We survey drains for councils and build our own field equipment. Our crews need a small, self-powered, four-wheeled pipe inspection crawler robot for short runs where sending a van-mounted unit doesn't pay.

1. It works in round, dry or nearly dry pipes of 300, 375 and 450 mm bore. Relined 300 mm pipes can be down to 280 mm. The tyres must sit flat on the wall in all of them. One technician may set it up for the bore with hand tools before it is lowered.
2. It fits a carrying case bay 240 mm long, 230 mm wide and 200 mm high, at any setting, and weighs no more than 1.4 kg.
3. It drives at 0.15 m/s or more up a slope of 1 in 5, and can correct its heading.
4. It takes pictures ahead in full darkness. It also makes a level range scan all round, within 60 mm of the pipe's centre height, at least once every 50 mm of travel. Everything is stored on board.
5. It runs for one hour on a charge at an average draw of 15 W, from the 7.4 V lithium packs that we already charge. Crews change the pack without tools.
6. It is lowered level on a two-leg sling; allow 3 g for snatches and landing. It must also stand a 60 N pull backwards on a recovery line, a 40 N knock on the nose, and a hand leaning on top with 100 N.
7. It works from 0 to 40 °C, in grit and shallow puddles. It is never submerged.
8. We need 10 a year. Our own prototype workshop makes them. There is no budget for moulds or dies, and one technician does all the assembly.
9. Materials and bought parts should cost no more than £600 a robot.

## Design

## What the pipe asks of the wheels

A tyre sits flat when its mid-plane passes through the pipe's centre, so each bore needs its own wheel lean. I hinge each side 30 mm from the middle, with the wheel's middle 34 mm out and 24 mm down from the hinge. A 65 mm tyre at lean θ then fits a radius of (30 + 34 cos θ + 24 sin θ) / sin θ + 32.5 mm. That gives 21.5° in 450 mm, 37.5° in 300 mm and 41.5° in 280 mm.

| Way to suit the bore | Result |
|---|---|
| Fixed lean of 31° | About 10° off flat at both ends of the range; rides on its shoulders |
| Motorised lean | Two more drives and their wiring, for a setting that changes once a job |
| **Hinged pods, set by hand** | 18 to 46°, flat down to about 262 mm; four nuts to ease |

A first mass budget of 1.1 kg falls short: the pieces add up to about 1.25 kg, so I state that mass and work the loads from 12.3 N of weight.

## Holding the lean

At 46° each side presses on the wall with 12.3 / 2 / cos 46° = 8.9 N, 34 mm from the hinge: 0.3 N m, or 0.9 N m at 3 g. I take 1 N m as the working load.

Each pod hangs between two chassis end plates. A slotted bracket at each end turns on a 22 mm trunnion, and an M4 stud clamps it at 16.5 mm radius. With 0.3 N m on the nut above its own drag, the pull is about 0.3 / (0.2 × 0.004) = 375 N. Two faces at a friction of 0.2 hold 2 × 0.2 × 375 × 0.0165 = 2.5 N m a bracket, 5 N m a pod.

The stud is clinched in an aluminium plate behind the 4 mm web, at about 2 MPa. Under the washer the slot leaves some 60 mm², so the bracket sees about 6 MPa. PETG will creep there, and the nuts need checking at each job. A flat key, screwed fast in the pod, carries the torque from bracket to pod.

## Four drives in two narrow pods

A 1 in 5 slope takes 2.4 N. With a tenth of the wall pressure at 41.5° as rolling drag (1.6 N), each wheel needs 4.0 / 4 × 0.0325 = 0.033 N m. Turning on the spot at a tyre friction of 0.8 takes about 0.05 N m.

A 6 V hobby gearmotor gives 0.06 N m at 56 rpm, which is 0.19 m/s, and 0.14 N m at the drivers' 0.6 A limit. It is also cheap, which suits the £600. The robot steers by the speed difference of its sides.

Each gearmotor reaches 58.6 mm from shaft to encoder end. Tail to tail, two would need a 117 mm wheelbase. I keep 96 mm by tilting them, so that one tail passes above the other.

A wheel straight on the gearmotor would load a plastic shaft in a plain bearing and leave the pod open round it. Instead, an 8 mm aluminium axle runs in two sealed bearings 11.5 mm apart, with the wheel's mid-plane between them. Landing on one wheel at 3 g and 20° lean gives 13 N along the axle and 35 N across it, 9 mm from the inner bearing: (13 × 32.5 + 35 × 9) / 11.5 = 64 N at most on the outer bearing. A floating acetal disc passes only torque, and lets the motor shaft lie 0.8 mm off line.

An O-ring squeezed by 20% seals each bearing housing in the pod's wall. Foam squeezed from 1.5 to 1 mm closes the lid. Motor and housing screws end in inserts set in blind holes.

## Stacking the sensors and boards

The computer is 85 mm long and the carrier board 92 mm. End to end they need a frame 187 mm long. With the camera head's 48 mm ahead of it, that leaves 5 mm of the case's 240 mm for leads and plugs. Stacked, they fit a 136 mm frame in two tiers, 30 and 26 mm high.

A scanner at the nose would add its 65 mm head to the length. On top, its window is 48 mm below the pipe's centre in 450 mm and 36 mm above it in 280 mm. I buy it complete with motor and belt. Its 0.003 N m brings the 50 g head to 7 turns a second in about 0.4 s, bearing drag left out.

The camera sits between two infrared lamps behind a bent aluminium plate. Its lens barrel stands 9.4 mm proud of the plate, so a printed bumper round it stands 12 mm. Rays up to 51° off the lens's axis pass the bumper; the picture's corners lie about 43° off with the usual 4.6 mm sensor. A lamp loses light only beyond 40°, on the side that the other lamp covers. A 40 N knock, 43.5 mm below the plate's tab, gives 1,740 N mm. Across the two front screw holes that is 108 MPa, against about 190 MPa yield.

Each sling eye hangs under a 5 mm square bar spanning 116 mm. Half the weight at 3 g is 18 N. At 20 N the bar sees 14 MPa with fixed ends, 28 MPa with free ones.

## Materials and processes at ten a year

No moulds means printing, flat cutting and small turned pieces.

| Pieces | Material | Process and what it asks |
|---|---|---|
| Chassis, deck, pods, lids, frames, camera back, bumper, battery guard and drawer | PETG | Printed; brass inserts for threads |
| Brackets, keys | PETG | Printed solid; keys lie flat, so layers run along them |
| Hubs | PETG | Printed on their spokes |
| Bearing housings, scanner posts | Acetal | Turned; both bearing seats in one chucking |
| Coupling discs | Acetal | Milled from plate |
| Axles | Aluminium 6061-T6 | Turned; square and slot milled |
| Hub sleeves, frame spacers | Aluminium 6061-T6 | Turned; sleeve from hexagon bar, broached |
| Camera plate, backing plates | Aluminium 5052-H32 | Laser-cut; camera plate bent once |
| Tray; scanner plate | ABS; acetal | Laser-cut, flat |
| Gaskets, battery pad | Foam | Laser-cut |
| Carrier board | FR4 | Etched and soldered |

Bought: gearmotors, bearings, tyres, scanner, camera, lamps, computer, fan, pack, switch and fasteners.

## Power and leads

The pack holds 7.4 × 3 = 22 Wh. It feeds a 5 A fuse, one plug and a rocker switch that cuts every rail.

Motor leads are tied to posts inside the pod, leave through a slit grommet, and have 52 or 70 mm of free length across the hinge. The outer lead of each pod is also tied along the frame's sill, to keep its slack between the tyres. A flat cable joins camera and computer.

## Assembly and service

1. Build the pods with bearings, axles, discs and motors, then close the lids.
2. Hang the pods in the chassis with brackets, keys and clamps; fit the wheels.
3. Add deck, tray, lower frame, computer, carrier board and upper frame.
4. Screw on the camera head and the scanner.
5. Slide in the battery drawer, do up its thumb screw and plug it in.

The pack, its lead and its fuse come out as one, by hand.

## Check against the brief

1. **Bores 280 to 450 mm:** met; 21.5 to 41.5° needed, 18 to 46° available.
2. **Case:** met; 210 mm long, 201 mm wide at full lean, 177 mm high at least lean. **Mass:** not yet shown; my estimate of 1.25 kg leaves 150 g for all the changes below; weigh the first one with them in.
3. **Speed and slope:** met by calculation, 0.19 m/s at rated torque. **Heading:** to be tested in a pipe, as is the grip on wet slime.
4. **Scan:** met with the scanner drawn, to be worked out again for a sealed one; within 48 mm of centre height, and a turn every 39 mm even at the free speed of 0.27 m/s. **Pictures:** to be tested. The camera is 118 mm below centre in a 450 mm pipe. **Storage:** met; a memory card in the computer.
5. **One hour:** met; 22 / 15 = 1.5 h, so a pack may lose 30% to cold or age. **Pack change without tools:** met; the pack's lead is soldered to the fuse holder, which is tied to the drawer, so the workshop makes up every pack, spares too, with its own drawer and fuse. **Packs already in use:** not shown; the drawer suits 74 × 48 × 15 mm, 3 Ah and a three-wire lead, and the crews have yet to confirm that theirs match.
6. **Loads:** not met as drawn at the sling and under the hand; all to be tested once the sling's bars are changed.
   - Sling: up to 28 MPa in the bars. Printed PETG breaks near 45 MPa, too thin a margin above anyone in the shaft. These two bars must be aluminium, with their joints to the uprights, and to the lugs that hold the scanner and camera plates, worked out. The eyes are 5 mm ahead of the middle, where I expect the centre of mass; hang the first robot to see that it is level.
   - Recovery: 60 N puts 2.3 MPa under the eye's nut.
   - Nose: without a bumper the lens barrel would take the knock first, on a 2.5 mm printed back. The bumper reaches 2.6 mm past it and passes the knock to the plate, which sees 108 MPa from a square hit and 148 MPa from one on the bumper's lower end, against about 190 MPa yield. The printed front bar under the plate's tab has still to be worked out.
   - Hand: the scanner stands almost over its plate's front screws, so each sling bar takes about 48 N near its middle: 35 MPa with fixed ends, 67 MPa with free ones. Printed bars can break; the aluminium ones must be sized for this too. At 46° in the pipe, 112 / 2 / cos 46° × 0.034 = 2.7 N m on each pod, against 5 N m with fresh clamps. Creep may take 45% of that at most; if a test at 40 °C shows more, the brackets must be aluminium.
7. **Heat, grit and puddles:** not met as drawn; to be tested once changed. The pods are closed, but the boards, camera and scanner have no cover against drips. Boards and camera need a splash cover that still lets the battery drawer out, and the heat under it has to be worked out. The scanner can't be covered, so it must be bought sealed, which may cost more.
8. **Ten a year, no moulds:** met; no piece needs a mould or die. **One technician:** not shown; the first assembly has to be timed.
9. **£600:** not costed. Hobby gearmotors, a complete bought scanner and printed structure serve it, but the full parts list, changes included, must be priced before release.

One more question for the crews and one hazard remain. On a flat floor the pods clear by only 2.2 mm at 20° and ground from about 23°, so a robot set for small bores must be lowered straight into the pipe's invert. I still have to ask the crews whether every shaft allows that; if not, the pods need more clearance. Stall protection depends on firmware that stops the motors when an encoder shows a blocked wheel. If that fails, a stalled motor can overheat in its closed plastic pod and start a fire. Each motor needs a thermal cut-out on its can, in series with the winding; its temperature has to be found with a wheel held fast.

The model that follows doesn't have the aluminium sling bars, the splash cover, the sealed scanner or the thermal cut-outs yet, and I won't release it until all of them are in.

design.py (build123d, millimetres) builds the pieces and their assembly, and ends with product, the parts list, where each made piece names the folder of its shop programs. Its other words: bodies: what moves as one, the first standing still; joins: how the copies of a body hold; joints: a tree, each at 0 in the pose drawn; holds_by: the pair that keeps a setting, or hand, or load; lifted: off the floor for this move; stops: copies that meet at the end of a range; rolls: how it runs on the floor; order: each copy with the way it comes from, and how far; show: about six seconds of the product at work; along: threaded on before the wire is fixed; yearly: how many are made in a year; spec: the ratings, loads, sizes and flows of such a product; drives: what moves each axis; harnesses: wires and cables with their ends, holds and runs, cut to length. Part 1 of 3:

FILE: design.py
"""Four-wheel pipe inspection crawler. It drives toward -y; its own left side is +x."""
from math import asin, cos, degrees, hypot, radians, sin, sqrt, tan

from build123d import *


# Fits and holes
PUSH_FIT, SLIDE_FIT = 0.2, 0.4  # play of printed pieces, on the diameter
LEAD_IN, EDGE_BREAK = 0.4, 0.3
CLEAR = {2: 2.4, 2.5: 2.9, 3: 3.4, 4: 4.5}  # clearance holes
INSERT_D = {2: 3, 2.5: 3.5, 3: 4}  # heat-set inserts
INSERT_L, SHORT_INSERT_L = 4, 3
NUTS = {2: (4, 1.6, 2.2), 2.5: (5, 2, 2.75), 3: (5.5, 2.4, 4), 4: (7, 3.2, 5)}  # across flats, height to ISO 4032, height to ISO 10511
M4_FLATS, _, M4_NUT_H = NUTS[4]

# Wheels
TYRE_D, TYRE_W, TYRE_SHOULDER, TYRE_WALL = 65, 22, 3, 3
SIPES, SIPE_W, SIPE_L, TREAD_DEPTH, GROOVE_PITCH = 72, 1, 4.5, 0.8, 3.8
SIDE_RIB_D, SIDE_RIB_H = 57.5, 0.4
RIM_D, RIM_WALL, RIM_RIB = 52, 1.6, 1
SPOKES, SPOKE_W, SPOKE_T = 5, 6, 4
HUB_BOSS_D, HUB_BOSS_L, HUB_GAP = 22, 5, 1.5
WHEELBASE = 96
WHEEL_OUT, AXLE_DROP = 34, 24  # the wheel's middle from the camber axis

# Camber joints
CAMBER, CAMBER_MOST, PIVOT_X = 20, 46, 30
PIVOT_Z = ((AXLE_DROP + TYRE_D / 2 - TYRE_SHOULDER) * cos(radians(CAMBER))
           - (WHEEL_OUT - TYRE_W / 2 + TYRE_SHOULDER) * sin(radians(CAMBER)) + TYRE_SHOULDER)
BRACKET_D, BRACKET_W, BRACKET_T = 50, 42, 4
TYRE_RELIEF = 2.5  # the flats' rear edges are bevelled, so that the tyres pass at over 2 mm
SLOT_R, SLOT_W, SLOT_SPAN = 16.5, 4.5, 90
BOLT_ANGLE = 64  # inward from upright
BOLT_X, BOLT_Z = PIVOT_X - SLOT_R * sin(radians(BOLT_ANGLE)), SLOT_R * cos(radians(BOLT_ANGLE))
BACKING_W, BACKING_H, BACKING_T, STUD_D, STUD_L = 14, 16, 3, 4, 18  # each clamp's stud is clinched in a backing plate
WASHER_D, WASHER_T = 12, 1
KEY_W, KEY_H, KEY_DROP, KEY_PROUD = 15, 6, 5, 0.5
KEY_HEAD, KEY_SHANK, KEY_GRIP, TRUNNION_D, EAR_D = 1.5, 10, 10, 22, 28
KEY_SCREW_IN, KEY_SLOT_L, KEY_SCREW_BORE = 5.5, 4.2, 6

# Pods: x outward, z up, origin on the camber axis
POD_W, POD_BOTTOM, LID_T, LID_BEVEL = 33, -41, 6.5, 4.5
POD_L, POD_TOP, POD_WALL, MOTOR_WALL, POD_PLAY = 138, 12, 2, 3, 0.5
MOTOR_PAD, MOTOR_PAD_L, MOTOR_PAD_W, BLIND_DEPTH = 3, 46, 36, 4.5  # the wall is doubled at each drive, so that no screw passes through it
POD_SEAM, WALL_FACE = LID_T - POD_W / 2, POD_W / 2 - MOTOR_WALL
MOTOR_FACE, DRIVE_WALL = WALL_FACE - MOTOR_PAD, MOTOR_WALL + MOTOR_PAD
SOCKET_BLOCK = (KEY_GRIP + 3, POD_TOP + KEY_DROP + KEY_H / 2 + 2.5)  # length and height
LID_SEAT, LID_BOSS_D, LID_COLLAR_D, LID_SCREW_IN, LID_MIDDLE_Y = 2, 9.2, 5.2, 3.8, 18
SKIRT_W, GASKET_W = 1, 2  # the pod's skirt shuts the gasket in
GASKET_T, GASKET_GAP = 1.5, 1  # free, and squeezed to the height of the skirt and the lid's collars
POD_RIM, RIM_W = POD_SEAM + GASKET_GAP, SKIRT_W + GASKET_W
KEY_SCREWS = [(s * (POD_L / 2 - KEY_SCREW_IN), -KEY_DROP) for s in (-1, 1)]
LID_LAND = 0.8  # the bevels end in a land instead of a knife edge
LID_SCREWS = [(y, z) for y in (LID_SCREW_IN - POD_L / 2, LID_MIDDLE_Y, POD_L / 2 - LID_SCREW_IN)
              for z in (POD_BOTTOM + LID_SCREW_IN, POD_TOP - LID_SCREW_IN)]
GROMMET_AT, GROMMET_PITCH, GROMMET_HOLE, GROMMET_BORE = (-19, 4.5), 10, 7, 3.5  # its slot passes a JST PH plug of six ways
LEAD_HOLES = [(GROMMET_AT[0] + s * GROMMET_PITCH / 2, GROMMET_AT[1]) for s in (-1, 1)]
LEAD_R, RELIEF_X, RELIEF_W, RELIEF_H, RELIEF_EYE = 1.8, 6, 4, 8, (3, 2)  # tie posts behind the grommet

# Side-output hobby gearmotors: shaft along z, tail toward +x
GEARBOX_L, GEARBOX_H, GEARBOX_W = 37, 22.4, 18.8
MOTOR_NECK, MOTOR_TAIL, CAN_D, CAN_W = 37, 53, 20, 15.2
MOTOR_HOLES, MOTOR_PIP, MOTOR_TAB = [(20.6, -8.75), (20.6, 8.75)], (11, 0), (5, 5, 2.5)
MOTOR_PORT, MOTOR_PORT_Z = (6, 13.9, 4.5), -21  # JST PH socket of six ways on the encoder board
SHAFT_D, SHAFT_FLATS, SHAFT_L, SHAFT_NECK = 5.4, 3.7, 9, 1
MOTOR_SEATS = [(-WHEELBASE / 2, -3.8), (WHEELBASE / 2, 154.5)]  # axle and slope: one tail passes above the other

# Wheel drives: an axle in two bearings carries the wheel, and an Oldham disc lets the motor's shaft lie 0.8 off its axis
BEARING_BORE, BEARING_D, BEARING_W, INNER_RING_D = 8, 14, 4, 9.4  # MR148-2RS
BEARING_GRIP, AXLE_PLAY, AXLE_END_PLAY = 0.06, 0.01, 0.2  # pressed into their housing; the axle pushes in by hand
DISC_D, DISC_T, DISC_SLOT_L, DISC_SLOT_R, DOG_W, DOG_H = 12, 5, 7.4, 1.3, 3.9, 3
DISC_PLAY, DOG_PLAY, DISC_END_PLAY = 0.05, 0.1, 0.4  # on the shaft's flats, in the axle's slot, and at each face
AXLE_HEAD_D, AXLE_HEAD_L, AXLE_SHOULDER_L, AXLE_SLOT_DEPTH, AXLE_RECESS_D = 12, 5.7, 0.5, 3.2, 7
SQUARE, SQUARE_PLAY, SQUARE_L, AXLE_THREAD_L, AXLE_DRILL = 6, 0.1, 5.5, 7.5, (2.5, 10)
AXLE_D, AXLE_SLOT_W, SEAT_D = BEARING_BORE - AXLE_PLAY, DOG_W + DOG_PLAY, BEARING_D - BEARING_GRIP
HOUSING_D, HOUSING_BORE, HOUSING_RIB_D, FLANGE_D, FLANGE_T, HOUSING_SCREW_R = 21, 14.4, 12, 34.5, 3, 14
SPIGOT_HOLE, SPIGOT_D, SPIGOT_L = 20, 19.8, 4
O_RING_BORE, O_RING_CORD, O_GROOVE_D, O_GROOVE_W = 17.5, 1.5, 17.6, 2  # squeezed by 20%
HOUSING_SCREWS = [(HOUSING_SCREW_R * cos(radians(a)), HOUSING_SCREW_R * sin(radians(a))) for a in (60, 180, 300)]
HOUSING_L = WHEEL_OUT + TYRE_W / 2 - HUB_BOSS_L - HUB_GAP - POD_W / 2
DISC_AT = SHAFT_NECK + DISC_END_PLAY - DRIVE_WALL  # this and the bearings' places: from the pod's outer face
BEARINGS_AT = [DISC_AT + DISC_T + DISC_END_PLAY + AXLE_HEAD_L, HOUSING_L - BEARING_W]
JOURNAL_L = HOUSING_L - BEARINGS_AT[0] + AXLE_END_PLAY
SLEEVE_D, SLEEVE_FLATS, SLEEVE_HEAD, SLEEVE_BORE, SLEEVE_L = 12, 14, 3, 6.2, HUB_BOSS_L + HUB_GAP - AXLE_END_PLAY
WHEEL_WASHER_D, WHEEL_WASHER_T = 9, 0.8

# Chassis and deck, from the camber axes' height
CHASSIS_W, CHASSIS_BOTTOM, CHASSIS_TOP = 50, -2, 25
END_T, ROOF_T, SPINE_W, SPINE_WINDOW_R, SPINE_WINDOW_PITCH = 7, 3, 12, 8, 24
CHASSIS_END = POD_L / 2 + POD_PLAY + END_T
TIE_X, TIE_SIDE_Z, TIE_MIDDLE_Z, TIE_HOLE, TIE_W, TIE_T = 14.5, 22, 19, 3.2, 2.5, 1
DECK_W, DECK_T, KEEL_T = 84, 3, 1.5
DECK_SCREWS, DECK_WINDOW, TIE_SLOT = [(0, -40), (0, 40)], (36, 60), 4
EYE_Z, EYE_SHANK = 11, 13
STOP_FACE, STOP_Y, STOP_L = (9, 16), 50, 10  # camber stops: from and to where they meet the pod's top, place and length
ARCH_L, ARCH_BEVEL = 36, 1.5  # the deck's lower edge is bevelled over each tyre
DECK_Z = PIVOT_Z + CHASSIS_TOP
DECK_TOP = DECK_Z + KEEL_T + DECK_T

# The camber's travel ends at the slot's inner end, and where the pod meets the chassis' stops, with the tyres 2 mm clear of the deck
CAMBER_LESS = BOLT_ANGLE - CAMBER - SLOT_SPAN / 2 - degrees((SLOT_W - 4) / 2 / SLOT_R)
CAMBER_MORE = CAMBER_MOST - CAMBER

# Electronics frame
SPACER_D, SPACER_H, TRAY_W, TRAY_T = 7, 5, 84, 3
FRAME_W, BAR, LOWER_H, UPPER_H = 94, 5, 30, 26
FRAME_L, TRAY_L, LUG_W, TRAY_WINDOW, TRAY_WINDOW_PITCH = 136, 132, 9, (36, 16), 100
FOOT_SCREWS = [(x, y) for x in (-37, 37) for y in (-49, 49)]
FOOT_T, UPRIGHT_L = 4.5, 10  # the uprights are deeper than the bars, as they bend across their layers
CORNER_SCREWS, EAR_SCREW = [(-37.5, -58.5), (37.5, -58.5), (37.5, 58.5)], (-51.5, 63)  # the fourth stands outside, clear of the network plug
TIER_SCREWS = CORNER_SCREWS + [EAR_SCREW]
PORT_GAP_X, PORT_SILL, PORT_POST_W = 15, 17, 3  # the opening in the rear bars for the computer's plugs
SLING_Y, SLING_EYE_D, SLING_HOLE = -5, 10, 4.5  # in line with the centre of mass
TIER_HOLE, TIER_PEGS, PEG_D, PEG_H, PEG_SLOT_L = 4, [(-43, -64), (43, -64)], 3, 2.5, 4.2
MOTOR_TIE_Y, BRIDGE_W, BRIDGE_H = [-46, -35], 11, 5.5  # the motor leads' tie bridges, clear of the battery's way out
SILL_TIE_Y, TIE_NOTCH_DEPTH = -41, 2  # each outer motor lead is tied along the sill, so that its slack lies between the tyres
SWITCH_X, SWITCH_CUTOUT, SWITCH_DEPTH, SWITCH_PITCH, PANEL_T = 28.5, (19.4, 13.1), 17.1, 7, 2  # KCD1 rocker switch
TRAY_Z = DECK_TOP + SPACER_H
LOWER_Z = TRAY_Z + TRAY_T
UPPER_Z = LOWER_Z + LOWER_H
FRAME_TOP = UPPER_Z + UPPER_H
BRIDGE_Z = UPPER_Z - BAR - BRIDGE_H / 2 + 1

# Computer (Raspberry Pi outline and hole pattern), carrier board and battery
PCB_T, PI_L, PI_W = 1.6, 85, 56
PI_X, PI_Y = 15, -34  # the corner beside its supply inlet
PI_HOLES = [(a, b) for a in (3.5, 61.5) for b in (3.5, 52.5)]
PI_HEADER, PI_CAMERA_PORT, PI_CHIP = (32.5, 52.5), (45, 11.5), (29, 32.5)
PI_USB_PORTS, PI_NETWORK_PORT, PI_OVERHANG, PI_PORT_H, PI_CHIP_H, PI_HOLE_D = (9, 27), 45.75, 2, 5.5, 2.4, 2.7
PI_PIN_PITCH, PI_TAIL_L = 2.54, 2
STACK_HOLES = [(PI_X - b, PI_Y + a) for a, b in PI_HOLES]
PILLAR_H, STANDOFF_H = 22, 11
PI_Z = LOWER_Z + PILLAR_H
CARRIER_Z = PI_Z + PCB_T + STANDOFF_H
CARRIER_W, CARRIER_FRONT, CARRIER_REAR, CARRIER_R = 82, -61, 31, 2
PLUG_NOTCH, SCREW_NOTCH = (18, -28), (-31.5, -52)  # inner corners: room for the supply plugs and for a frame screw
CARRIER_CORNERS = [(-CARRIER_W / 2, SCREW_NOTCH[1]), SCREW_NOTCH, (SCREW_NOTCH[0], CARRIER_FRONT), (PLUG_NOTCH[0], CARRIER_FRONT),
                   PLUG_NOTCH, (CARRIER_W / 2, PLUG_NOTCH[1]), (CARRIER_W / 2, CARRIER_REAR), (-CARRIER_W / 2, CARRIER_REAR)]
MOTOR_SOCKETS = {"LF": (31, -20), "LR": (31, -3), "RR": (-29.5, 19), "RF": (-29.5, 2)}  # J4 to J7
FAN_AT, FAN_W, FAN_H, FAN_BORE, FAN_HUB_D, FAN_PITCH = (-14, 4.8), 25, 10, 23, 14, 20  # the ring of its blades stands over the heat sink
FAN_SCREWS = [(FAN_AT[0] + s * FAN_PITCH / 2, FAN_AT[1] + s * FAN_PITCH / 2) for s in (-1, 1)]
BATTERY_L, BATTERY_W, BATTERY_H, BATTERY_R = 74, 48, 15, 2
BATTERY_X, BATTERY_Y = 0, PI_Y + PI_HEADER[0]

# Battery drawer and the guard that it slides in: origin on the tray, under the pack's middle; the drawer leaves along -x, to the robot's left
DRAWER_FLOOR, DRAWER_FRONT_T, DRAWER_H, DRAWER_LIP, DRAWER_PLAY = 1.2, 3, 17, (2, 34, 6), 0.5
GUARD_WALL, GUARD_ROOF, GUARD_STOP_W, SWELL_ROOM, GUARD_RAMP_L = 1.5, 1.2, 6, 1.6, 6
GUARD_W, GUARD_H = BATTERY_W + 2 * (DRAWER_PLAY + GUARD_WALL), DRAWER_FLOOR + BATTERY_H + SWELL_ROOM + GUARD_ROOF
PAD_W, PAD_H, PAD_T, PAD_GAP = 20, 10, 3, 2  # the pad presses the pack against the guard's stops
GUARD_MOUTH = -BATTERY_L / 2 - PAD_GAP
GUARD_SCREWS = [(x, y) for x in (-22, 27) for y in (-29.5, 29.5)]
KNOB_Y, KNOB_Z, KNOB_BLOCK_L, KNOB_SHANK = GUARD_SCREWS[0][1], 12, 17, 8
PACK_LEAD_Y, PACK_LEAD_Z, LEAD_NOTCH_W = 16, 9, 10  # the pack's lead leaves through the drawer's front

# Fuse holder, outside the frame's left side. It ends the pack's lead, and rides on the drawer's handle
FUSE_AT, FUSE_LEAN, FUSE_L = (60, 0, UPPER_Z - 19), 15, 22
FUSE_W, FUSE_D = 13, 16
PLUG_W, PLUG_D, PLUG_IN, PLUG_OUT, PLUG_GRIP = 5.5, 11.7, 6, 7, 0.04
FUSE_SECTIONS = [(0, 9, 15), (5, FUSE_W, FUSE_D), (16, FUSE_W, FUSE_D), (FUSE_L, 9, 15)]  # height, width, depth
HANDLE_W, HANDLE_T, HANDLE_H, HANDLE_ARM_H, HANDLE_SHELF, FUSE_TIE_Z = 9, 4, 16, 8, (3, 2), 11
FUSE_ON_DRAWER = Rot(0, 0, 180) * Pos(Vector(FUSE_AT) - (BATTERY_X, BATTERY_Y, LOWER_Z)) * Rot(0, -FUSE_LEAN, 0)

# Camera head: x across, y up, origin on the camera's axis
SHEET_T, BEND_R = 2, 3
FACE_W, FACE_H, FACE_END_R, FACE_CORNER_R, NECK_W = 91, 41, 24, 10, 31
FACE_Y, CAMERA_Z = -104, LOWER_Z + 13.5
LAMP_X, LAMP_HOLE, LENS_HOLE = 28, 19.5, 17
SENSOR_AT, SENSOR_HOLE = (16.7, -7.2), 7
FACE_SCREWS = [(x, y) for x in (-LAMP_X, LAMP_X) for y in (-15.5, 15.5)]
LEDGE_END, TAB_SCREWS = -57, [(-9, -62.5), (9, -62.5)]
FORK_ROOT, FORK_ARM_W = (6, -46), 12
LAMP_SCREWS = [(x, y) for x in (-10.5, 10.5) for y in (-6.25, 6.25)]
LAMP_DEPTH, BACK_BOSS, BACK_T, BACK_NOTCH = 8, 1, 2.5, (24, 22)
BACK_DEPTH = LAMP_DEPTH + 2 * PCB_T + NUTS[2][1] + BACK_BOSS + BACK_T
CAMERA_W, CAMERA_H, CAMERA_EDGE = 25, 24, -15.5
LAMP_BOARD_W, OPTIC_D, OPTIC_H, LENS_D, LENS_H = 19.8, 18, 10.5, 15.5, 19
LOCK_RING, LOCK_RING_FLUTES = (9, 11), 36
BUMPER_W, BUMPER_L, BUMPER_H, BUMPER_SCREWS = 22, 32, 12, [(0, -12), (0, 12)]  # it reaches 2.6 past the lens barrel

# Scanner
MOUNT_T, MOUNT_W, MOUNT_REAR = 3, 84, 66
MOUNT_FRONT, MOUNT_NOSE_W, MOUNT_SHOULDER = -47, 58, -7
FORK_SCREWS, PAD_SCREWS = ([(x, y) for x in (-37.5, 37.5)] for y in (-2, 48))
MOUNT_SCREWS = FORK_SCREWS + PAD_SCREWS
POST_D, POST_FOOT_D, POST_FOOT_H, POST_H = 6.5, 8, 2, 5
POSTS = [(-24.5, -42), (24.5, -42), (-31, 28), (31, 28)]
SCAN_BASE_D, SCAN_BASE_H, SCAN_NOSE_D, SCAN_BOSS_D, SCAN_COVER_D = 60, 7.5, 30, 6, 48
SCAN_MOTOR_Y, SCAN_MOTOR_D, SCAN_MOTOR_H = -54, 27, 5.5
HEAD_D, HEAD_FOOT_D, HEAD_H, HEAD_GAP, HEAD_TURN = 63, 65, 19, 1, 5
WINDOW_W, WINDOW_H, WINDOW_T, WINDOW_SILL = 26, 16, 1, 0.6
HEAD_FLAT = sqrt((HEAD_D / 2) ** 2 - (WINDOW_W / 2 + 1) ** 2)
SCAN_PORT, SCAN_THREAD_L, SCAN_BEARING_D, SCAN_BEARING_H, LEAD_WINDOW, LEAD_WINDOW_Y = (10, 33), 6, 30, 6, (50, 22), 49
MOUNT_Z = FRAME_TOP + SHEET_T
SCAN_Z = MOUNT_Z + MOUNT_T + POST_H
HEAD_Z = SCAN_Z + SCAN_BASE_H + HEAD_GAP

ON_BASE = (Align.CENTER, Align.CENTER, Align.MIN)
HANGING = (Align.CENTER, Align.CENTER, Align.MAX)


def motor_plane(y, slope):
    """A gearmotor's output face, on its pad inside the pod's outer wall."""
    return Plane((MOTOR_FACE, y, -AXLE_DROP), x_dir=(0, cos(radians(slope)), sin(radians(slope))), z_dir=(1, 0, 0))


# ---------------------------------------------------------------- chassis

def make_chassis():
    inner = CHASSIS_END - END_T
    bore_r = (TRUNNION_D + SLIDE_FIT) / 2
    with BuildPart() as chassis:
        # End plate, with an ear for each trunnion
        with BuildSketch(Plane.XZ.offset(inner)):
            with Locations((0, CHASSIS_BOTTOM)):
                Rectangle(CHASSIS_W, CHASSIS_TOP - CHASSIS_BOTTOM, align=(Align.CENTER, Align.MIN))
            with Locations((-PIVOT_X, 0), (PIVOT_X, 0)):
                Circle(EAR_D / 2)
                Circle(bore_r, mode=Mode.SUBTRACT)
                # The bore's unloaded side is a cut teardrop, which prints without support
                flank, flat = bore_r / sqrt(2), bore_r * tan(radians(22.5))
                Polygon((0, 0), (-flank, -flank), (-flat, -bore_r), (flat, -bore_r), (flank, -flank), align=None, mode=Mode.SUBTRACT)
            with Locations((-BOLT_X, BOLT_Z), (BOLT_X, BOLT_Z)):
                Circle(CLEAR[4] / 2, mode=Mode.SUBTRACT)
            with Locations((-TIE_X, TIE_SIDE_Z), (0, TIE_MIDDLE_Z), (TIE_X, TIE_SIDE_Z)):
                Circle(TIE_HOLE / 2, mode=Mode.SUBTRACT)
        extrude(amount=END_T)
        # Pockets that keep the backing plates from turning; their lower ends slope, and print without support
        half = (BACKING_H + SLIDE_FIT) / 2
        with BuildSketch(*(Plane.YZ.offset(x) for x in (-BOLT_X, BOLT_X))):
            with Locations((-inner, BOLT_Z)):
                Polygon((0, half), (-BACKING_T, half), (-BACKING_T, -half), (0, -half - BACKING_T), align=None)
        extrude(amount=(BACKING_W + SLIDE_FIT) / 2, both=True, mode=Mode.SUBTRACT)
        mirror(about=Plane.XZ)
        # Roof and spine, with the ties' ways behind the end plates
        with Locations((0, 0, CHASSIS_TOP)):
            Box(CHASSIS_W, 2 * inner, ROOF_T, align=HANGING)
            Box(SPINE_W, 2 * inner, CHASSIS_TOP - CHASSIS_BOTTOM, align=HANGING)
            with GridLocations(TIE_X, 2 * inner - TIE_HOLE, 3, 2):
                Box(TIE_SLOT, TIE_HOLE, CHASSIS_TOP - TIE_MIDDLE_Z + 2, align=HANGING, mode=Mode.SUBTRACT)
            with Locations(*DECK_SCREWS):
                Cylinder(INSERT_D[3] / 2, 2 * INSERT_L, align=HANGING, mode=Mode.SUBTRACT)
        with BuildSketch(Plane.YZ):
            with Locations((0, (CHASSIS_BOTTOM + CHASSIS_TOP - ROOF_T) / 2)), GridLocations(SPINE_WINDOW_PITCH, 0, 3, 1):
                RegularPolygon(SPINE_WINDOW_R, 6)
        extrude(amount=SPINE_W, both=True, mode=Mode.SUBTRACT)
        # Stops under the roof, which the pods' tops meet at full camber
        low, high = ((Pos(PIVOT_X, 0) * Rot(0, 0, CAMBER_MOST) * Pos(x, POD_TOP)).position for x in STOP_FACE)
        with BuildSketch(*(Plane.XZ.offset(y) for y in (-STOP_Y, STOP_Y))):
            Polygon((low.X, low.Y), (high.X, high.Y), (high.X, CHASSIS_TOP), (0, CHASSIS_TOP), (0, CHASSIS_TOP - 2 * ROOF_T), align=None)
            mirror(about=Plane.YZ)
        extrude(amount=STOP_L / 2, both=True)
        # Hole and nut trap of the recovery eye
        with BuildSketch(Plane.XZ.offset(-CHASSIS_END)):
            with Locations((0, EYE_Z)):
                Circle(CLEAR[4] / 2)
        extrude(amount=EYE_SHANK + 2, mode=Mode.SUBTRACT)
        with BuildSketch(Plane.XZ.offset(-inner)):
            with Locations((0, EYE_Z)):
                RegularPolygon((M4_FLATS + PUSH_FIT) / 2, 6, major_radius=False, rotation=30)
                Rectangle(M4_FLATS + PUSH_FIT, EYE_Z - CHASSIS_BOTTOM, align=(Align.CENTER, Align.MAX))
        extrude(amount=M4_NUT_H + SLIDE_FIT, mode=Mode.SUBTRACT)
    return chassis.part


def make_deck():
    with BuildPart() as deck:
        Box(CHASSIS_W, 2 * CHASSIS_END, KEEL_T, align=ON_BASE)
        with BuildSketch(Plane.XY.offset(KEEL_T)):
            RectangleRounded(DECK_W, 2 * CHASSIS_END, 1)
        extrude(amount=DECK_T)
        # Tie slots, screw holes, insert holes and a window
        with BuildSketch():
            with GridLocations(TIE_X, 2 * (CHASSIS_END - END_T) - TIE_HOLE, 3, 2):
                Rectangle(TIE_SLOT, TIE_HOLE)
            with Locations(*DECK_SCREWS):
                Circle(CLEAR[3] / 2)
            with Locations(*FOOT_SCREWS):
                Circle(INSERT_D[3] / 2)
            RectangleRounded(*DECK_WINDOW, 5)
        extrude(amount=KEEL_T + DECK_T, mode=Mode.SUBTRACT)
        with BuildSketch(*(Plane.XZ.offset(y) for y, _ in MOTOR_SEATS)):
            with Locations((0, KEEL_T)), GridLocations(DECK_W, 0, 2, 1):
                RegularPolygon(ARCH_BEVEL, 4)
        extrude(amount=ARCH_L / 2, both=True, mode=Mode.SUBTRACT)
    return deck.part


def key_outline(play):
    """The pivot key from above: its head, two 45 degree shoulders that seat in the bracket, and its shank."""
    seat, tip = KEY_HEAD + (KEY_W - KEY_SHANK) / 2, BRACKET_T + END_T + POD_PLAY + KEY_GRIP
    head, shank = (KEY_W + play) / 2, (KEY_SHANK + play) / 2
    half = [(head, -KEY_PROUD), (head, KEY_HEAD - play / 2), (shank, seat - play / 2), (shank, tip)]
    return half + [(-x, z) for x, z in half[::-1]]


def make_bracket():
    """Origin on the camber axis, in the face that shows; the trunnion points along +z."""
    with BuildPart() as bracket:
        with BuildSketch():
            Circle(BRACKET_D / 2)
            Rectangle(BRACKET_W, BRACKET_D, mode=Mode.INTERSECT)
            with BuildLine(mode=Mode.PRIVATE):
                arc = CenterArc((0, 0), SLOT_R, 90 - SLOT_SPAN / 2, SLOT_SPAN)
            SlotArc(arc, SLOT_W, mode=Mode.SUBTRACT)
        extrude(amount=BRACKET_T)
        # Relief for the tyre
        with BuildSketch(Plane.XZ):
            with Locations((0, BRACKET_T)), GridLocations(BRACKET_W, 0, 2, 1):
                RegularPolygon(TYRE_RELIEF, 4)
        extrude(amount=BRACKET_D / 2, both=True, mode=Mode.SUBTRACT)
        # Trunnion; the upper half of its tip is left out for the backing plate
        Cylinder(TRUNNION_D / 2, BRACKET_T + END_T, align=ON_BASE)
        chamfer(bracket.edges().sort_by(Axis.Z)[-1], LEAD_IN)
        with Locations((0, 0, BRACKET_T + END_T)):
            Box(TRUNNION_D, TRUNNION_D, BACKING_T + POD_PLAY, align=(Align.CENTER, Align.MIN, Align.MAX), mode=Mode.SUBTRACT)
        with BuildSketch(Plane.XZ.offset(KEY_DROP)):
            Polygon(*key_outline(PUSH_FIT), align=None)
        extrude(amount=(KEY_H + PUSH_FIT) / 2, both=True, mode=Mode.SUBTRACT)
    return bracket.part


def make_backing_plate():
    """Spreads the clamp's pull over the chassis' web; its hole takes a self-clinching M4 stud"""
    with BuildPart() as plate:
        with BuildSketch():
            RectangleRounded(BACKING_W, BACKING_H, 2)
            Circle(STUD_D / 2, mode=Mode.SUBTRACT)
        extrude(amount=BACKING_T)
    return plate.part


def make_pivot_key():
    """Carries the clamp's torque from the bracket into the pod."""
    with BuildPart() as key:
        with BuildSketch(Plane.XZ.offset(KEY_DROP)):
            Polygon(*key_outline(0), align=None)
        extrude(amount=KEY_H / 2, both=True)
        chamfer(key.faces().sort_by(Axis.Z)[-1].edges(), 2 * LEAD_IN)
        # Slot for the screw that clamps it in the pod
        with BuildSketch(Plane.YZ):
            with Locations((-KEY_DROP, BRACKET_T + END_T + POD_PLAY + KEY_SCREW_IN)):
                SlotOverall(KEY_SLOT_L, CLEAR[3], rotation=90)
        extrude(amount=KEY_SHANK, both=True, mode=Mode.SUBTRACT)
    return key.part


# ---------------------------------------------------------------- pods and wheels

def pod_side(inset):
    """The pod's outline from the side, drawn in by inset."""
    with BuildSketch(mode=Mode.PRIVATE) as side:
        with Locations((0, (POD_TOP + POD_BOTTOM) / 2)):
            Rectangle(POD_L - 2 * inset, POD_TOP - POD_BOTTOM - 2 * inset)
    return side.sketch


def pod_room(wall, inset=0):
    """What lies inside the wall, less the screw bosses and a solid block round each key socket, drawn in by inset."""
    inside = pod_side(wall + inset)
    with BuildSketch(mode=Mode.PRIVATE) as room:
        add(inside)
        for y, z in LID_SCREWS:
            with Locations((y, POD_TOP if z > 0 else POD_BOTTOM)):
                SlotCenterToCenter(2 * LID_SCREW_IN, LID_BOSS_D + 2 * inset, rotation=90, mode=Mode.SUBTRACT)
        with Locations((0, POD_BOTTOM)), GridLocations(POD_L, 0, 2, 1):
            corner = 2 * (LID_SCREW_IN + inset) + LID_BOSS_D
            RectangleRounded(corner, corner, LID_BOSS_D / 2 + inset, mode=Mode.SUBTRACT)
        with Locations((0, POD_TOP)), GridLocations(POD_L, 0, 2, 1):
            RectangleRounded(*(2 * (size + inset) for size in SOCKET_BLOCK), 2 + inset, mode=Mode.SUBTRACT)
    return room.sketch


def make_pod():
    outline, rebate, mouth, room = pod_side(0), pod_side(SKIRT_W), pod_side(RIM_W), pod_room(POD_WALL)
    # Motor room: it narrows at 45 degrees to the gasket's seat, and keeps a pad under each motor
    with BuildPart() as hollow:
        with BuildSketch(Plane.YZ.offset(POD_RIM + GASKET_GAP)):
            add(mouth)
        extrude(amount=POD_W, taper=-45)
        with BuildSketch(Plane.YZ.offset(POD_RIM)):
            add(mouth)
        extrude(amount=GASKET_GAP)
        with BuildSketch(Plane.YZ.offset(POD_RIM)):
            add(room)
        extrude(amount=WALL_FACE - POD_RIM, mode=Mode.INTERSECT)
        with BuildSketch(*(motor_plane(*seat) for seat in MOTOR_SEATS)):
            with Locations(((MOTOR_PAD_L - MOTOR_PAD_W) / 2, 0)):
                SlotOverall(MOTOR_PAD_L, MOTOR_PAD_W)
        extrude(amount=MOTOR_PAD, mode=Mode.SUBTRACT)
    with BuildPart() as pod:
        with BuildSketch(Plane.YZ.offset(POD_SEAM)):
            add(outline)
        extrude(amount=POD_W / 2 - POD_SEAM)
        # The gasket's rebate
        with BuildSketch(Plane.YZ.offset(POD_SEAM)):
            add(rebate)
        extrude(amount=GASKET_GAP, mode=Mode.SUBTRACT)
        add(hollow.part, mode=Mode.SUBTRACT)
        # Key sockets; a sunk screw and an insert clamp each key against its socket's inner side
        with Locations((PUSH_FIT / 2, 0, -KEY_DROP)), GridLocations(0, POD_L, 1, 2):
            Box(KEY_SHANK + PUSH_FIT, 2 * (KEY_GRIP + 1), KEY_H + PUSH_FIT, mode=Mode.SUBTRACT)
        with Locations(Plane.YZ.offset(POD_W / 2)), Locations(*KEY_SCREWS):
            CounterBoreHole(CLEAR[3] / 2, KEY_SCREW_BORE / 2, POD_W / 2)
        with Locations(Plane.YZ.offset(POD_RIM)), Locations(*KEY_SCREWS):
            Cylinder(INSERT_D[3] / 2, SHORT_INSERT_L, align=ON_BASE, mode=Mode.SUBTRACT)
        # Bore for each housing's spigot and O-ring, notch for each motor's pip, and blind holes for their inserts
        for seat in MOTOR_SEATS:
            with Locations(motor_plane(*seat).offset(DRIVE_WALL)):
                CounterSinkHole(SPIGOT_HOLE / 2, SPIGOT_HOLE / 2 + LEAD_IN, DRIVE_WALL, 60)
                with Locations(*HOUSING_SCREWS):
                    Cylinder(INSERT_D[3] / 2, BLIND_DEPTH, align=HANGING, mode=Mode.SUBTRACT)
            with Locations(motor_plane(*seat)), Locations(*MOTOR_HOLES):
                Cylinder(INSERT_D[3] / 2, BLIND_DEPTH, align=ON_BASE, mode=Mode.SUBTRACT)
            with BuildSketch(motor_plane(*seat)):
                SlotCenterPoint(Vector(MOTOR_PIP) / 2, MOTOR_PIP, 4 + SLIDE_FIT)
            extrude(amount=1.8, mode=Mode.SUBTRACT)
        # Holes for the lid's inserts, and the grommet's slot
        with BuildSketch(Plane.YZ.offset(POD_RIM)):
            with Locations(*LID_SCREWS):
                Circle(INSERT_D[2.5] / 2)
        extrude(amount=INSERT_L + 2, mode=Mode.SUBTRACT)
        with BuildSketch(Plane.YZ.offset(WALL_FACE)):
            with Locations(GROMMET_AT):
                SlotCenterToCenter(GROMMET_PITCH, GROMMET_HOLE)
        extrude(amount=MOTOR_WALL, mode=Mode.SUBTRACT)
        # A post behind the grommet for each lead, to which it is tied so that no pull reaches the motor's plug
        flange, foot, tip = GROMMET_HOLE / 2 + 1.35, LEAD_R + RELIEF_H, RELIEF_X - RELIEF_EYE[0]
        for y, z in LEAD_HOLES:
            with BuildSketch(Plane((0, y, z), x_dir=(1, 0, 0), z_dir=(0, 1, 0))):
                Polygon((tip, LEAD_R), (WALL_FACE - flange, LEAD_R), (WALL_FACE - LEAD_R, flange), (WALL_FACE, flange),
                        (WALL_FACE, foot), (tip, foot), align=None)
                with Locations((RELIEF_X, flange)):
                    Rectangle(*RELIEF_EYE, mode=Mode.SUBTRACT)
            extrude(amount=RELIEF_W / 2, both=True)
    return pod.part


def make_pod_lid():
    hollow, floor = pod_room(RIM_W, 0.3), pod_room(RIM_W, 1.75)
    outer = -POD_W / 2
    with BuildPart() as lid:
        with BuildSketch(Plane.XZ):
            Polygon((POD_SEAM, POD_BOTTOM), (POD_SEAM, POD_TOP), (POD_SEAM - LID_LAND, POD_TOP), (outer, POD_TOP - LID_BEVEL),
                    (outer, POD_BOTTOM + LID_BEVEL), (POD_SEAM - LID_LAND, POD_BOTTOM), align=None)
        extrude(amount=POD_L / 2, both=True)
        # Collars that locate it inside the pod's skirt and bear the screws, and room for the motors' leads and screws
        with Locations(Plane.YZ.offset(POD_SEAM)), Locations(*LID_SCREWS):
            Cylinder(LID_COLLAR_D / 2, GASKET_GAP, align=ON_BASE)
        for outline, wall in ((hollow, LID_T / 2), (floor, POD_WALL)):
            with BuildSketch(Plane.YZ.offset(outer + wall)):
                add(outline)
            extrude(amount=LID_T, mode=Mode.SUBTRACT)
        with BuildSketch(Plane.YZ.offset(outer)):
            with Locations(*LID_SCREWS):
                Circle(2.8)
        extrude(amount=LID_T - LID_SEAT, mode=Mode.SUBTRACT)
        with Locations(Plane.YZ.offset(POD_SEAM)), Locations(*LID_SCREWS):
            Hole(CLEAR[2.5] / 2)
    return lid.part


def make_pod_gasket():
    """Closed-cell foam, stuck in the pod's rebate and passing inside the lid's screws; drawn at its free thickness"""
    rebate, room = pod_side(SKIRT_W), pod_room(RIM_W)
    with BuildPart() as gasket:
        with BuildSketch():
            add(rebate)
            add(room, mode=Mode.SUBTRACT)
            reach = 2 * LID_SCREW_IN + LID_COLLAR_D
            with Locations((0, POD_BOTTOM), (0, POD_TOP)):
                with Locations((LID_MIDDLE_Y, 0)):
                    SlotOverall(reach, LID_COLLAR_D, rotation=90, mode=Mode.SUBTRACT)
                with GridLocations(POD_L, 0, 2, 1):
                    RectangleRounded(reach, reach, LID_COLLAR_D / 2, mode=Mode.SUBTRACT)
        extrude(amount=GASKET_T)
    return gasket.part


def make_bearing_housing():
    """Holds a bearing on each side of the wheel's middle plane, each against the rib between them; origin on the pod's wall"""
    bore, seat, rib, spigot, body, flange = (d / 2 for d in (HOUSING_BORE, SEAT_D, HOUSING_RIB_D, SPIGOT_D, HOUSING_D, FLANGE_D))
    inner, outer = BEARINGS_AT
    with BuildPart() as housing:
        with BuildSketch(Plane.XZ):
            Polygon((bore, -SPIGOT_L), (spigot - EDGE_BREAK, -SPIGOT_L), (spigot, EDGE_BREAK - SPIGOT_L), (spigot, 0), (flange, 0), (flange, FLANGE_T),
                    (body, FLANGE_T), (body, HOUSING_L), (seat + EDGE_BREAK, HOUSING_L), (seat, HOUSING_L - EDGE_BREAK), (seat, outer), (rib, outer),
                    (rib, inner + BEARING_W), (seat, inner + BEARING_W), (seat, inner), (bore, inner - 2 * LEAD_IN), align=None)
            with Locations((O_GROOVE_D / 2, -SPIGOT_L / 2)):
                Rectangle(O_RING_CORD, O_GROOVE_W, align=(Align.MIN, Align.CENTER), mode=Mode.SUBTRACT)
        revolve()
        with Locations(*HOUSING_SCREWS):
            Hole(CLEAR[3] / 2)
    return housing.part


def make_housing_o_ring():
    with BuildPart() as ring:
        Torus((O_RING_BORE + O_RING_CORD) / 2, O_RING_CORD / 2)
    return ring.part


def make_coupling_disc():
    """Slides along x on the TT gearmotor's two-flat shaft, and with its two dogs along y in the axle's slot"""
    with BuildPart() as disc:
        Box(DOG_W, 2 * DISC_D, DISC_T + DOG_H, align=ON_BASE)
        chamfer(disc.edges().filter_by(Axis.Y).group_by(Axis.Z)[-1], EDGE_BREAK)
        Box(2 * DISC_D, 2 * DISC_D, DISC_T, align=ON_BASE)
        Cylinder(DISC_D / 2, DISC_T + DOG_H, align=ON_BASE, mode=Mode.INTERSECT)
        with BuildSketch():
            RectangleRounded(DISC_SLOT_L, SHAFT_FLATS + DISC_PLAY, DISC_SLOT_R)
        extrude(amount=DISC_T + DOG_H, mode=Mode.SUBTRACT)
        chamfer(disc.faces().sort_by(Axis.Z)[0].inner_wires()[0].edges(), EDGE_BREAK)
    return disc.part


def make_wheel_axle():
    """Origin in the shoulder that bears on the inner bearing, +z outward; its square end drives the hub sleeve"""
    head, shoulder, journal, end = AXLE_HEAD_D / 2, INNER_RING_D / 2, AXLE_D / 2, JOURNAL_L + SQUARE_L
    with BuildPart() as axle:
        with BuildSketch(Plane.XZ):
            Polygon((0, -AXLE_HEAD_L), (head, -AXLE_HEAD_L), (head, -AXLE_SHOULDER_L), (shoulder, -AXLE_SHOULDER_L), (shoulder, 0),
                    (journal, 0), (journal, end - 3 * LEAD_IN), (journal - 3 * LEAD_IN, end), (0, end), align=None)
        revolve()
        with BuildSketch(Plane.XY.offset(JOURNAL_L)):
            Circle(AXLE_D)
            Rectangle(SQUARE - SQUARE_PLAY, SQUARE - SQUARE_PLAY, mode=Mode.SUBTRACT)
        extrude(amount=SQUARE_L, mode=Mode.SUBTRACT)
        # Slot for the coupling's dogs, and room round the end of the motor's shaft
        with BuildSketch(Plane.XY.offset(-AXLE_HEAD_L)):
            Rectangle(AXLE_SLOT_W, 2 * AXLE_HEAD_D)
            Circle(AXLE_RECESS_D / 2)
        extrude(amount=AXLE_SLOT_DEPTH, mode=Mode.SUBTRACT)
        with Locations((0, 0, end)):
            Cylinder(1.5, AXLE_THREAD_L, align=HANGING, mode=Mode.SUBTRACT)
            Cylinder(AXLE_DRILL[0] / 2, AXLE_DRILL[1], align=HANGING, mode=Mode.SUBTRACT)
    return axle.part


def make_hub():
    """Origin in the wheel's middle, +z outward."""
    r, half, bead = RIM_D / 2, TYRE_W / 2, TYRE_W / 2 - TYRE_WALL
    with BuildPart() as hub:
        # Rim, with a rib behind each of the tyre's beads
        with BuildSketch(Plane.XZ):
            with Locations((r - RIM_WALL / 2, 0)):
                Rectangle(RIM_WALL, TYRE_W)
            for z in (-bead, bead - 3 * RIM_RIB):
                Polygon((r, z), (r + RIM_RIB, z + RIM_RIB), (r + RIM_RIB, z + 2 * RIM_RIB), (r, z + 3 * RIM_RIB), align=None)
        revolve()
        with BuildSketch(Plane.XY.offset(half)) as star:
            Circle(r - RIM_WALL / 2)
            Circle(r - RIM_WALL - 1, mode=Mode.SUBTRACT)
            Circle(HUB_BOSS_D / 2)
            with PolarLocations(0, SPOKES):
                Rectangle(r - RIM_WALL, SPOKE_W, align=(Align.MIN, Align.CENTER))
            fillet([v for w in star.faces()[0].inner_wires() for v in w.vertices()], 1.5)
        extrude(amount=-SPOKE_T)
        # Boss, with the pocket in which the sleeve's hexagon drives and retains it
        with Locations((0, 0, half)):
            Cylinder(HUB_BOSS_D / 2, HUB_BOSS_L, align=HANGING)
            Hole((SLEEVE_D + PUSH_FIT) / 2)
        with BuildSketch(Plane.XY.offset(half)):
            RegularPolygon((SLEEVE_FLATS + PUSH_FIT) / 2, 6, major_radius=False)
        extrude(amount=-SLEEVE_HEAD, mode=Mode.SUBTRACT)
    return hub.part


def make_hub_sleeve():
    """The wheel screw clamps it on the axle's shoulder, with no plastic in the grip; its nose, toward +z, meets the outer bearing's inner ring"""
    with BuildPart() as sleeve:
        Cylinder(SLEEVE_D / 2, SLEEVE_L, align=ON_BASE)
        chamfer(sleeve.edges().sort_by(Axis.Z)[-1], (SLEEVE_D - INNER_RING_D) / 2)
        with BuildSketch():
            RegularPolygon(SLEEVE_FLATS / 2, 6, major_radius=False)
        extrude(amount=SLEEVE_HEAD)
        with BuildSketch():
            Circle(SLEEVE_BORE / 2)
            Rectangle(SQUARE, SQUARE)
        extrude(amount=SLEEVE_L, mode=Mode.SUBTRACT)
    return sleeve.part


def make_tyre():
    r = TYRE_D / 2
    with BuildPart() as tyre:
        with BuildSketch(Plane.XZ) as section:
            with Locations((RIM_D / 2, 0)):
                Rectangle(r - RIM_D / 2, TYRE_W, align=(Align.MIN, Align.CENTER))
            fillet(section.vertices().group_by(Axis.X)[-1], TYRE_SHOULDER)
            with Locations((RIM_D / 2, 0)):
                Rectangle(2 * (r - RIM_D / 2 - TYRE_WALL), TYRE_W - 2 * TYRE_WALL, mode=Mode.SUBTRACT)
            with Locations((r, 0)), GridLocations(0, GROOVE_PITCH, 1, 3):
                Rectangle(2 * TREAD_DEPTH, SIPE_W, mode=Mode.SUBTRACT)
            with Locations((SIDE_RIB_D / 2, 0)), GridLocations(0, TYRE_W, 1, 2):
                Circle(SIDE_RIB_H)
        revolve()
        for side in (-1, 1):
            with BuildSketch(Plane.XY.offset(side * (TYRE_W / 2 - SIPE_L))):
                with PolarLocations(r, SIPES, 180 / SIPES):
                    Rectangle(3 * TREAD_DEPTH, SIPE_W)
            extrude(amount=side * SIPE_L, mode=Mode.SUBTRACT)
    return tyre.part


def across_motor(x):
    return Plane((x, 0, -GEARBOX_W / 2), x_dir=(0, 1, 0), z_dir=(1, 0, 0))


def make_gearmotor():
    with BuildPart() as case:
        with BuildSketch() as outline:
            with Locations((-GEARBOX_H / 2, 0)):
                Rectangle(GEARBOX_L, GEARBOX_H, align=(Align.MIN, Align.CENTER))
            fillet(outline.vertices().group_by(Axis.X)[0], 5)
            with Locations(*MOTOR_HOLES):
                Circle(1.6, mode=Mode.SUBTRACT)
        extrude(amount=-GEARBOX_W)
        with BuildSketch(across_motor(MOTOR_NECK)):
            Circle(GEARBOX_H / 2 - 0.2)
            Rectangle(GEARBOX_H, CAN_W + 2, mode=Mode.INTERSECT)
        extrude(amount=GEARBOX_L - GEARBOX_H / 2 - MOTOR_NECK)
        with Locations(MOTOR_PIP):
            Cylinder(2, 1.5, align=ON_BASE)
        with Locations((-(GEARBOX_H + MOTOR_TAB[0]) / 2, 0, -GEARBOX_W / 2)):
            Box(*MOTOR_TAB)
            Hole(1.4)
        # Plain output bearing
        Cylinder((SHAFT_D + 0.1) / 2, GEARBOX_W - 1, align=HANGING, mode=Mode.SUBTRACT)
    return case.part


def make_gearmotor_can():
    with BuildPart() as can:
        with BuildSketch(across_motor(MOTOR_NECK)):
            Circle(CAN_D / 2)
            Rectangle(CAN_D, CAN_W, mode=Mode.INTERSECT)
        extrude(amount=MOTOR_TAIL - MOTOR_NECK)
    return can.part


def make_gearmotor_encoder():
    """Board, two Hall sensors, the magnet disc and the socket."""
    with BuildPart() as encoder:
        with BuildSketch(across_motor(MOTOR_TAIL)):
            RectangleRounded(CAN_D, CAN_W + 1, 3)
            Rectangle(MOTOR_PORT[1] + 1, (MOTOR_PORT[2] + 1 - GEARBOX_W) / 2 - MOTOR_PORT_Z, align=(Align.CENTER, Align.MAX))
        extrude(amount=PCB_T)
        with Locations((MOTOR_TAIL, 0, MOTOR_PORT_Z)):
            Box(*MOTOR_PORT, align=(Align.MAX, Align.CENTER, Align.CENTER))
        with Locations(across_motor(MOTOR_TAIL + PCB_T)):
            Cylinder(1, 1, align=ON_BASE)
            with PolarLocations(8, 2, -45, 180):
                Box(1.5, 4, 3.5, align=ON_BASE)
            with Locations((0, 0, 1)):
                Cylinder(6.5, 3, align=ON_BASE)
    return encoder.part


def make_gearmotor_shaft():
    with BuildPart() as shaft:
        with Locations((0, 0, SHAFT_NECK)):
            Cylinder(SHAFT_D / 2, GEARBOX_W - 0.1, align=HANGING)
        with BuildSketch(Plane.XY.offset(SHAFT_NECK)):
            Circle(SHAFT_D / 2)
            Rectangle(SHAFT_D, SHAFT_FLATS, mode=Mode.INTERSECT)
            Circle(0.85, mode=Mode.SUBTRACT)
        extrude(amount=SHAFT_L - SHAFT_NECK)
    return shaft.part


def make_grommet():
    """Opens at a slit to each bore, and is closed round the finished leads; the slits aren't drawn"""
    with BuildPart() as grommet:
        with BuildSketch(Plane.XY.offset(MOTOR_WALL / 2)):
            SlotCenterToCenter(GROMMET_PITCH, GROMMET_HOLE + 2)
        extrude(amount=1.2)
        fillet(grommet.edges().group_by(Axis.Z)[-1], 0.8)
        mirror(about=Plane.XY)
        with BuildSketch():
            SlotCenterToCenter(GROMMET_PITCH, GROMMET_HOLE)
        extrude(amount=MOTOR_WALL / 2, both=True)
        with GridLocations(GROMMET_PITCH, 0, 2, 1):
            Hole(GROMMET_BORE / 2)
    return grommet.part

# ---------------------------------------------------------------- electronics frame

def cage(height):
    """Two rings of square bars on four uprights."""
    with BuildPart(mode=Mode.PRIVATE) as bars:
        with Locations((0, 0, height / 2)):
            Box(FRAME_W, FRAME_L, height)
            Box(FRAME_W - 2 * BAR, FRAME_L - 2 * BAR, height, mode=Mode.SUBTRACT)
            Box(FRAME_W - 2 * BAR, FRAME_L, height - 2 * BAR, mode=Mode.SUBTRACT)
            Box(FRAME_W, FRAME_L - 2 * UPRIGHT_L, height - 2 * BAR, mode=Mode.SUBTRACT)
    return bars.part


def lugs(screws, hole):
    """A lug from the side bar to each screw."""
    with BuildSketch(mode=Mode.PRIVATE) as outline:
        for x, y in screws:
            with Locations(Location((x, y), 0 if x > 0 else 180)):
                Circle(LUG_W / 2)
                Rectangle(FRAME_W / 2 - BAR - abs(x), LUG_W, align=(Align.MIN, Align.CENTER))
                Circle(hole / 2, mode=Mode.SUBTRACT)
    return outline.sketch


def gussets(hole):
    """Three corner blocks and an ear, for the screws between the tiers."""
    with BuildSketch(mode=Mode.PRIVATE) as outline:
        with Locations(*CORNER_SCREWS):
            Rectangle(LUG_W, LUG_W)
        fillet(outline.vertices().sort_by_distance((0, 0, 0))[:len(CORNER_SCREWS)], 4)
        with Locations(EAR_SCREW):
            Circle(UPRIGHT_L / 2)
            Rectangle(-FRAME_W / 2 - EAR_SCREW[0], UPRIGHT_L, align=(Align.MIN, Align.CENTER))
        with Locations(*TIER_SCREWS):
            Circle(hole / 2, mode=Mode.SUBTRACT)
    return outline.sketch


PORT_GAP_W = PORT_GAP_X + FRAME_W / 2 - BAR
PORT_GAP_AT = (PORT_GAP_X - PORT_GAP_W / 2, (FRAME_L - BAR) / 2)


def make_lower_frame():
    bars, feet, corners = cage(LOWER_H), lugs(FOOT_SCREWS, CLEAR[3]), gussets(INSERT_D[3])
    with BuildPart() as frame:
        add(bars)
        # The top rear bar steps down under the computer's RJ45 and USB-A plugs
        with Locations((*PORT_GAP_AT, LOWER_H)):
            Box(PORT_GAP_W, BAR, BAR, align=HANGING, mode=Mode.SUBTRACT)
        with Locations((*PORT_GAP_AT, PORT_SILL)):
            Box(PORT_GAP_W, BAR, BAR, align=HANGING)
        with Locations((PORT_GAP_X, PORT_GAP_AT[1])):
            Box(PORT_POST_W, BAR, LOWER_H, align=(Align.MIN, Align.CENTER, Align.MIN))
        # The left sill is open where the battery drawer slides out
        with Locations(((FRAME_W - BAR) / 2, BATTERY_Y)):
            Box(BAR, GUARD_W + 2 * DRAWER_PLAY, BAR, align=ON_BASE, mode=Mode.SUBTRACT)
        # Feet, corner blocks and locating pegs
        extrude(feet, FOOT_T)
        with BuildSketch(Plane.XY.offset(LOWER_H)):
            add(corners)
        extrude(amount=-BAR)
        with Locations((0, 0, LOWER_H)), Locations(*TIER_PEGS):
            Cylinder(PEG_D / 2, PEG_H, align=ON_BASE)
        chamfer(frame.edges().group_by(Axis.Z)[-1], LEAD_IN)
        # Tie bridges under the side bars
        for side in (-1, 1):
            with BuildSketch(Plane.YZ.offset(side * FRAME_W / 2)):
                with Locations(*[(side * y, LOWER_H - BAR) for y in MOTOR_TIE_Y]):
                    Rectangle(BRIDGE_W, BRIDGE_H, align=(Align.CENTER, Align.MAX))
                    with GridLocations(BRIDGE_W - 6, 0, 2, 1):
                        Rectangle(2, BRIDGE_H - 2, align=(Align.CENTER, Align.MAX), mode=Mode.SUBTRACT)
            extrude(amount=-side * PANEL_T)
        # Switch panel in the rear window
        with BuildSketch(Plane.XZ.offset(-FRAME_L / 2)):
            with Locations((SWITCH_X, LOWER_H / 2)):
                Rectangle(2 * (SWITCH_X - PORT_GAP_X), LOWER_H - 2 * BAR)
                Rectangle(*SWITCH_CUTOUT, mode=Mode.SUBTRACT)
        extrude(amount=PANEL_T)
    return frame.part


def make_upper_frame():
    bars, corners = cage(UPPER_H), gussets(TIER_HOLE)
    seats = [(lugs(FORK_SCREWS, INSERT_D[3]), BAR), (lugs(PAD_SCREWS, INSERT_D[3]), BAR + SHEET_T)]
    with BuildPart() as frame:
        add(bars)
        # Opening for the computer's plugs
        with Locations(PORT_GAP_AT):
            Box(PORT_GAP_W, BAR, BAR, align=ON_BASE, mode=Mode.SUBTRACT)
        with Locations((PORT_GAP_X, PORT_GAP_AT[1])):
            Box(PORT_POST_W, BAR, UPPER_H, align=(Align.MIN, Align.CENTER, Align.MIN))
        # An eye under each top side bar, for the sling that lowers the robot level
        for side in (-1, 1):
            with BuildSketch(Plane.YZ.offset(side * FRAME_W / 2)):
                with Locations((SLING_Y, UPPER_H - BAR - SLING_HOLE / 2 - 1)):
                    Circle(SLING_EYE_D / 2)
                    Rectangle(SLING_EYE_D, SLING_EYE_D / 2, align=(Align.CENTER, Align.MIN))
                    Circle(SLING_HOLE / 2, mode=Mode.SUBTRACT)
            extrude(amount=-side * BAR)
        # Corner blocks, a hole for one peg and a slot for the other
        extrude(corners, BAR)
        with BuildSketch():
            with Locations(TIER_PEGS[0]):
                Circle((PEG_D + SLIDE_FIT) / 2)
            with Locations(TIER_PEGS[1]):
                SlotOverall(PEG_SLOT_L, PEG_D + SLIDE_FIT)
        extrude(amount=PEG_H + 0.5, mode=Mode.SUBTRACT)
        # Lugs under the camera plate's fork, and higher pads under the scanner plate's rear
        for outline, height in seats:
            with BuildSketch(Plane.XY.offset(UPPER_H - BAR)):
                add(outline)
            extrude(amount=height)
        # Ledge under the camera plate's tab
        with BuildSketch(Plane.XY.offset(UPPER_H)):
            with Locations((0, LEDGE_END)):
                RectangleRounded(NECK_W, FRAME_L / 2 + LEDGE_END - 1, 2, align=(Align.CENTER, Align.MAX))
        extrude(amount=-BAR)
        with Locations((0, 0, UPPER_H)), Locations(*TAB_SCREWS):
            Hole(INSERT_D[3] / 2, BAR)
    return frame.part


def make_tray():
    with BuildPart() as tray:
        with BuildSketch():
            RectangleRounded(TRAY_W, TRAY_L, 2)
            # Screw holes and windows
            with Locations(*FOOT_SCREWS):
                Circle(CLEAR[3] / 2, mode=Mode.SUBTRACT)
            with Locations(*STACK_HOLES):
                Circle(CLEAR[2.5] / 2, mode=Mode.SUBTRACT)
            with Locations(Location((BATTERY_X, BATTERY_Y), 180)), Locations(*GUARD_SCREWS):
                Circle(CLEAR[3] / 2, mode=Mode.SUBTRACT)
            with GridLocations(0, TRAY_WINDOW_PITCH, 1, 2):
                RectangleRounded(*TRAY_WINDOW, 4, mode=Mode.SUBTRACT)
            # Notches that let the motor leads' ties pass round the frame's sills
            with Locations((TRAY_W / 2, SILL_TIE_Y), (-TRAY_W / 2, -SILL_TIE_Y)):
                Rectangle(2 * TIE_NOTCH_DEPTH, TIE_SLOT, mode=Mode.SUBTRACT)
        extrude(amount=TRAY_T)
    return tray.part


def make_frame_spacer():
    with BuildPart() as spacer:
        Cylinder(SPACER_D / 2, SPACER_H, align=ON_BASE)
        chamfer(spacer.edges().sort_by(Axis.Z)[-1], EDGE_BREAK)
        Hole(CLEAR[3] / 2)
    return spacer.part


def make_carrier_board():
    """Holes to the Raspberry Pi HAT pattern, and an opening under the fan"""
    with BuildPart() as board:
        with BuildSketch() as outline:
            Polygon(*CARRIER_CORNERS, align=None)
            fillet(outline.vertices(), CARRIER_R)
            with Locations(*STACK_HOLES, *FAN_SCREWS):
                Circle(PI_HOLE_D / 2, mode=Mode.SUBTRACT)
            with Locations(FAN_AT):
                Circle(FAN_BORE / 2, mode=Mode.SUBTRACT)
        extrude(amount=PCB_T)
    return board.part


def make_fan():
    """Blows down through the carrier board; frame and rotor are drawn as one"""
    with BuildPart() as fan:
        with BuildSketch():
            RectangleRounded(FAN_W, FAN_W, (FAN_W - FAN_PITCH) / 2)
            Circle(FAN_BORE / 2, mode=Mode.SUBTRACT)
            with GridLocations(FAN_PITCH, FAN_PITCH, 2, 2):
                Circle(1.4, mode=Mode.SUBTRACT)
        extrude(amount=FAN_H)
        with PolarLocations(0, 2, 0, 180):
            Box(FAN_W, 1.5, 1, align=ON_BASE)
        Cylinder(FAN_HUB_D / 2, FAN_H - 0.5, align=ON_BASE)
        with Locations((0, 0, FAN_H / 2 + 0.5)), PolarLocations((FAN_HUB_D + FAN_BORE) / 4 - 0.7, 5):
            Box((FAN_BORE - FAN_HUB_D) / 2, 7, 0.7, rotation=(45, 0, 0))
    return fan.part


def make_battery_guard():
    """A tunnel that guides the drawer, and keeps the computer's solder tails and heat off the pack"""
    inside, far_end = GUARD_W - 2 * GUARD_WALL, BATTERY_L / 2 + DRAWER_LIP[0]
    from_mouth = (Align.MIN, Align.CENTER, Align.MIN)
    with BuildPart() as guard:
        # Walls, screw bosses, and the thumb screw's block
        with BuildSketch():
            with Locations((GUARD_MOUTH, 0)):
                Rectangle(far_end - GUARD_MOUTH, GUARD_W, align=from_mouth[:2])
            with Locations(*GUARD_SCREWS):
                RectangleRounded(LUG_W, LUG_W, 2)
            with Locations((GUARD_MOUTH, KNOB_Y)):
                Rectangle(KNOB_BLOCK_L, LUG_W, align=from_mouth[:2])
        extrude(amount=GUARD_H)
        # The pack's room; the drawer's lip passes between the stops at the far end
        with Locations((GUARD_MOUTH, 0)):
            Box(BATTERY_L / 2 - GUARD_MOUTH, inside, GUARD_H - GUARD_ROOF, align=from_mouth, mode=Mode.SUBTRACT)
            Box(far_end - GUARD_MOUTH, inside - 2 * GUARD_STOP_W, BATTERY_H, align=from_mouth, mode=Mode.SUBTRACT)
        chamfer(guard.edges().filter_by(Axis.Z).sort_by_distance((GUARD_MOUTH, 0, 0))[:2], LEAD_IN)
        # Ramps that hold the pack's far corners down, where it doesn't swell
        with BuildSketch(*(Plane.XZ.offset(side * (inside - GUARD_STOP_W) / 2) for side in (-1, 1))):
            with Locations((BATTERY_L / 2, GUARD_H - GUARD_ROOF)):
                Polygon((0, 0), (-2 * GUARD_RAMP_L, 0), (-GUARD_RAMP_L, SLIDE_FIT - SWELL_ROOM), (0, SLIDE_FIT - SWELL_ROOM), align=None)
        extrude(amount=GUARD_STOP_W / 2, both=True)
        with Locations(*GUARD_SCREWS):
            Cylinder(INSERT_D[3] / 2, 2 * INSERT_L, align=ON_BASE, mode=Mode.SUBTRACT)
        with Locations(Plane.YZ.offset(GUARD_MOUTH)), Locations((KNOB_Y, KNOB_Z)):
            Cylinder(INSERT_D[3] / 2, 2 * INSERT_L, align=ON_BASE, mode=Mode.SUBTRACT)
    return guard.part
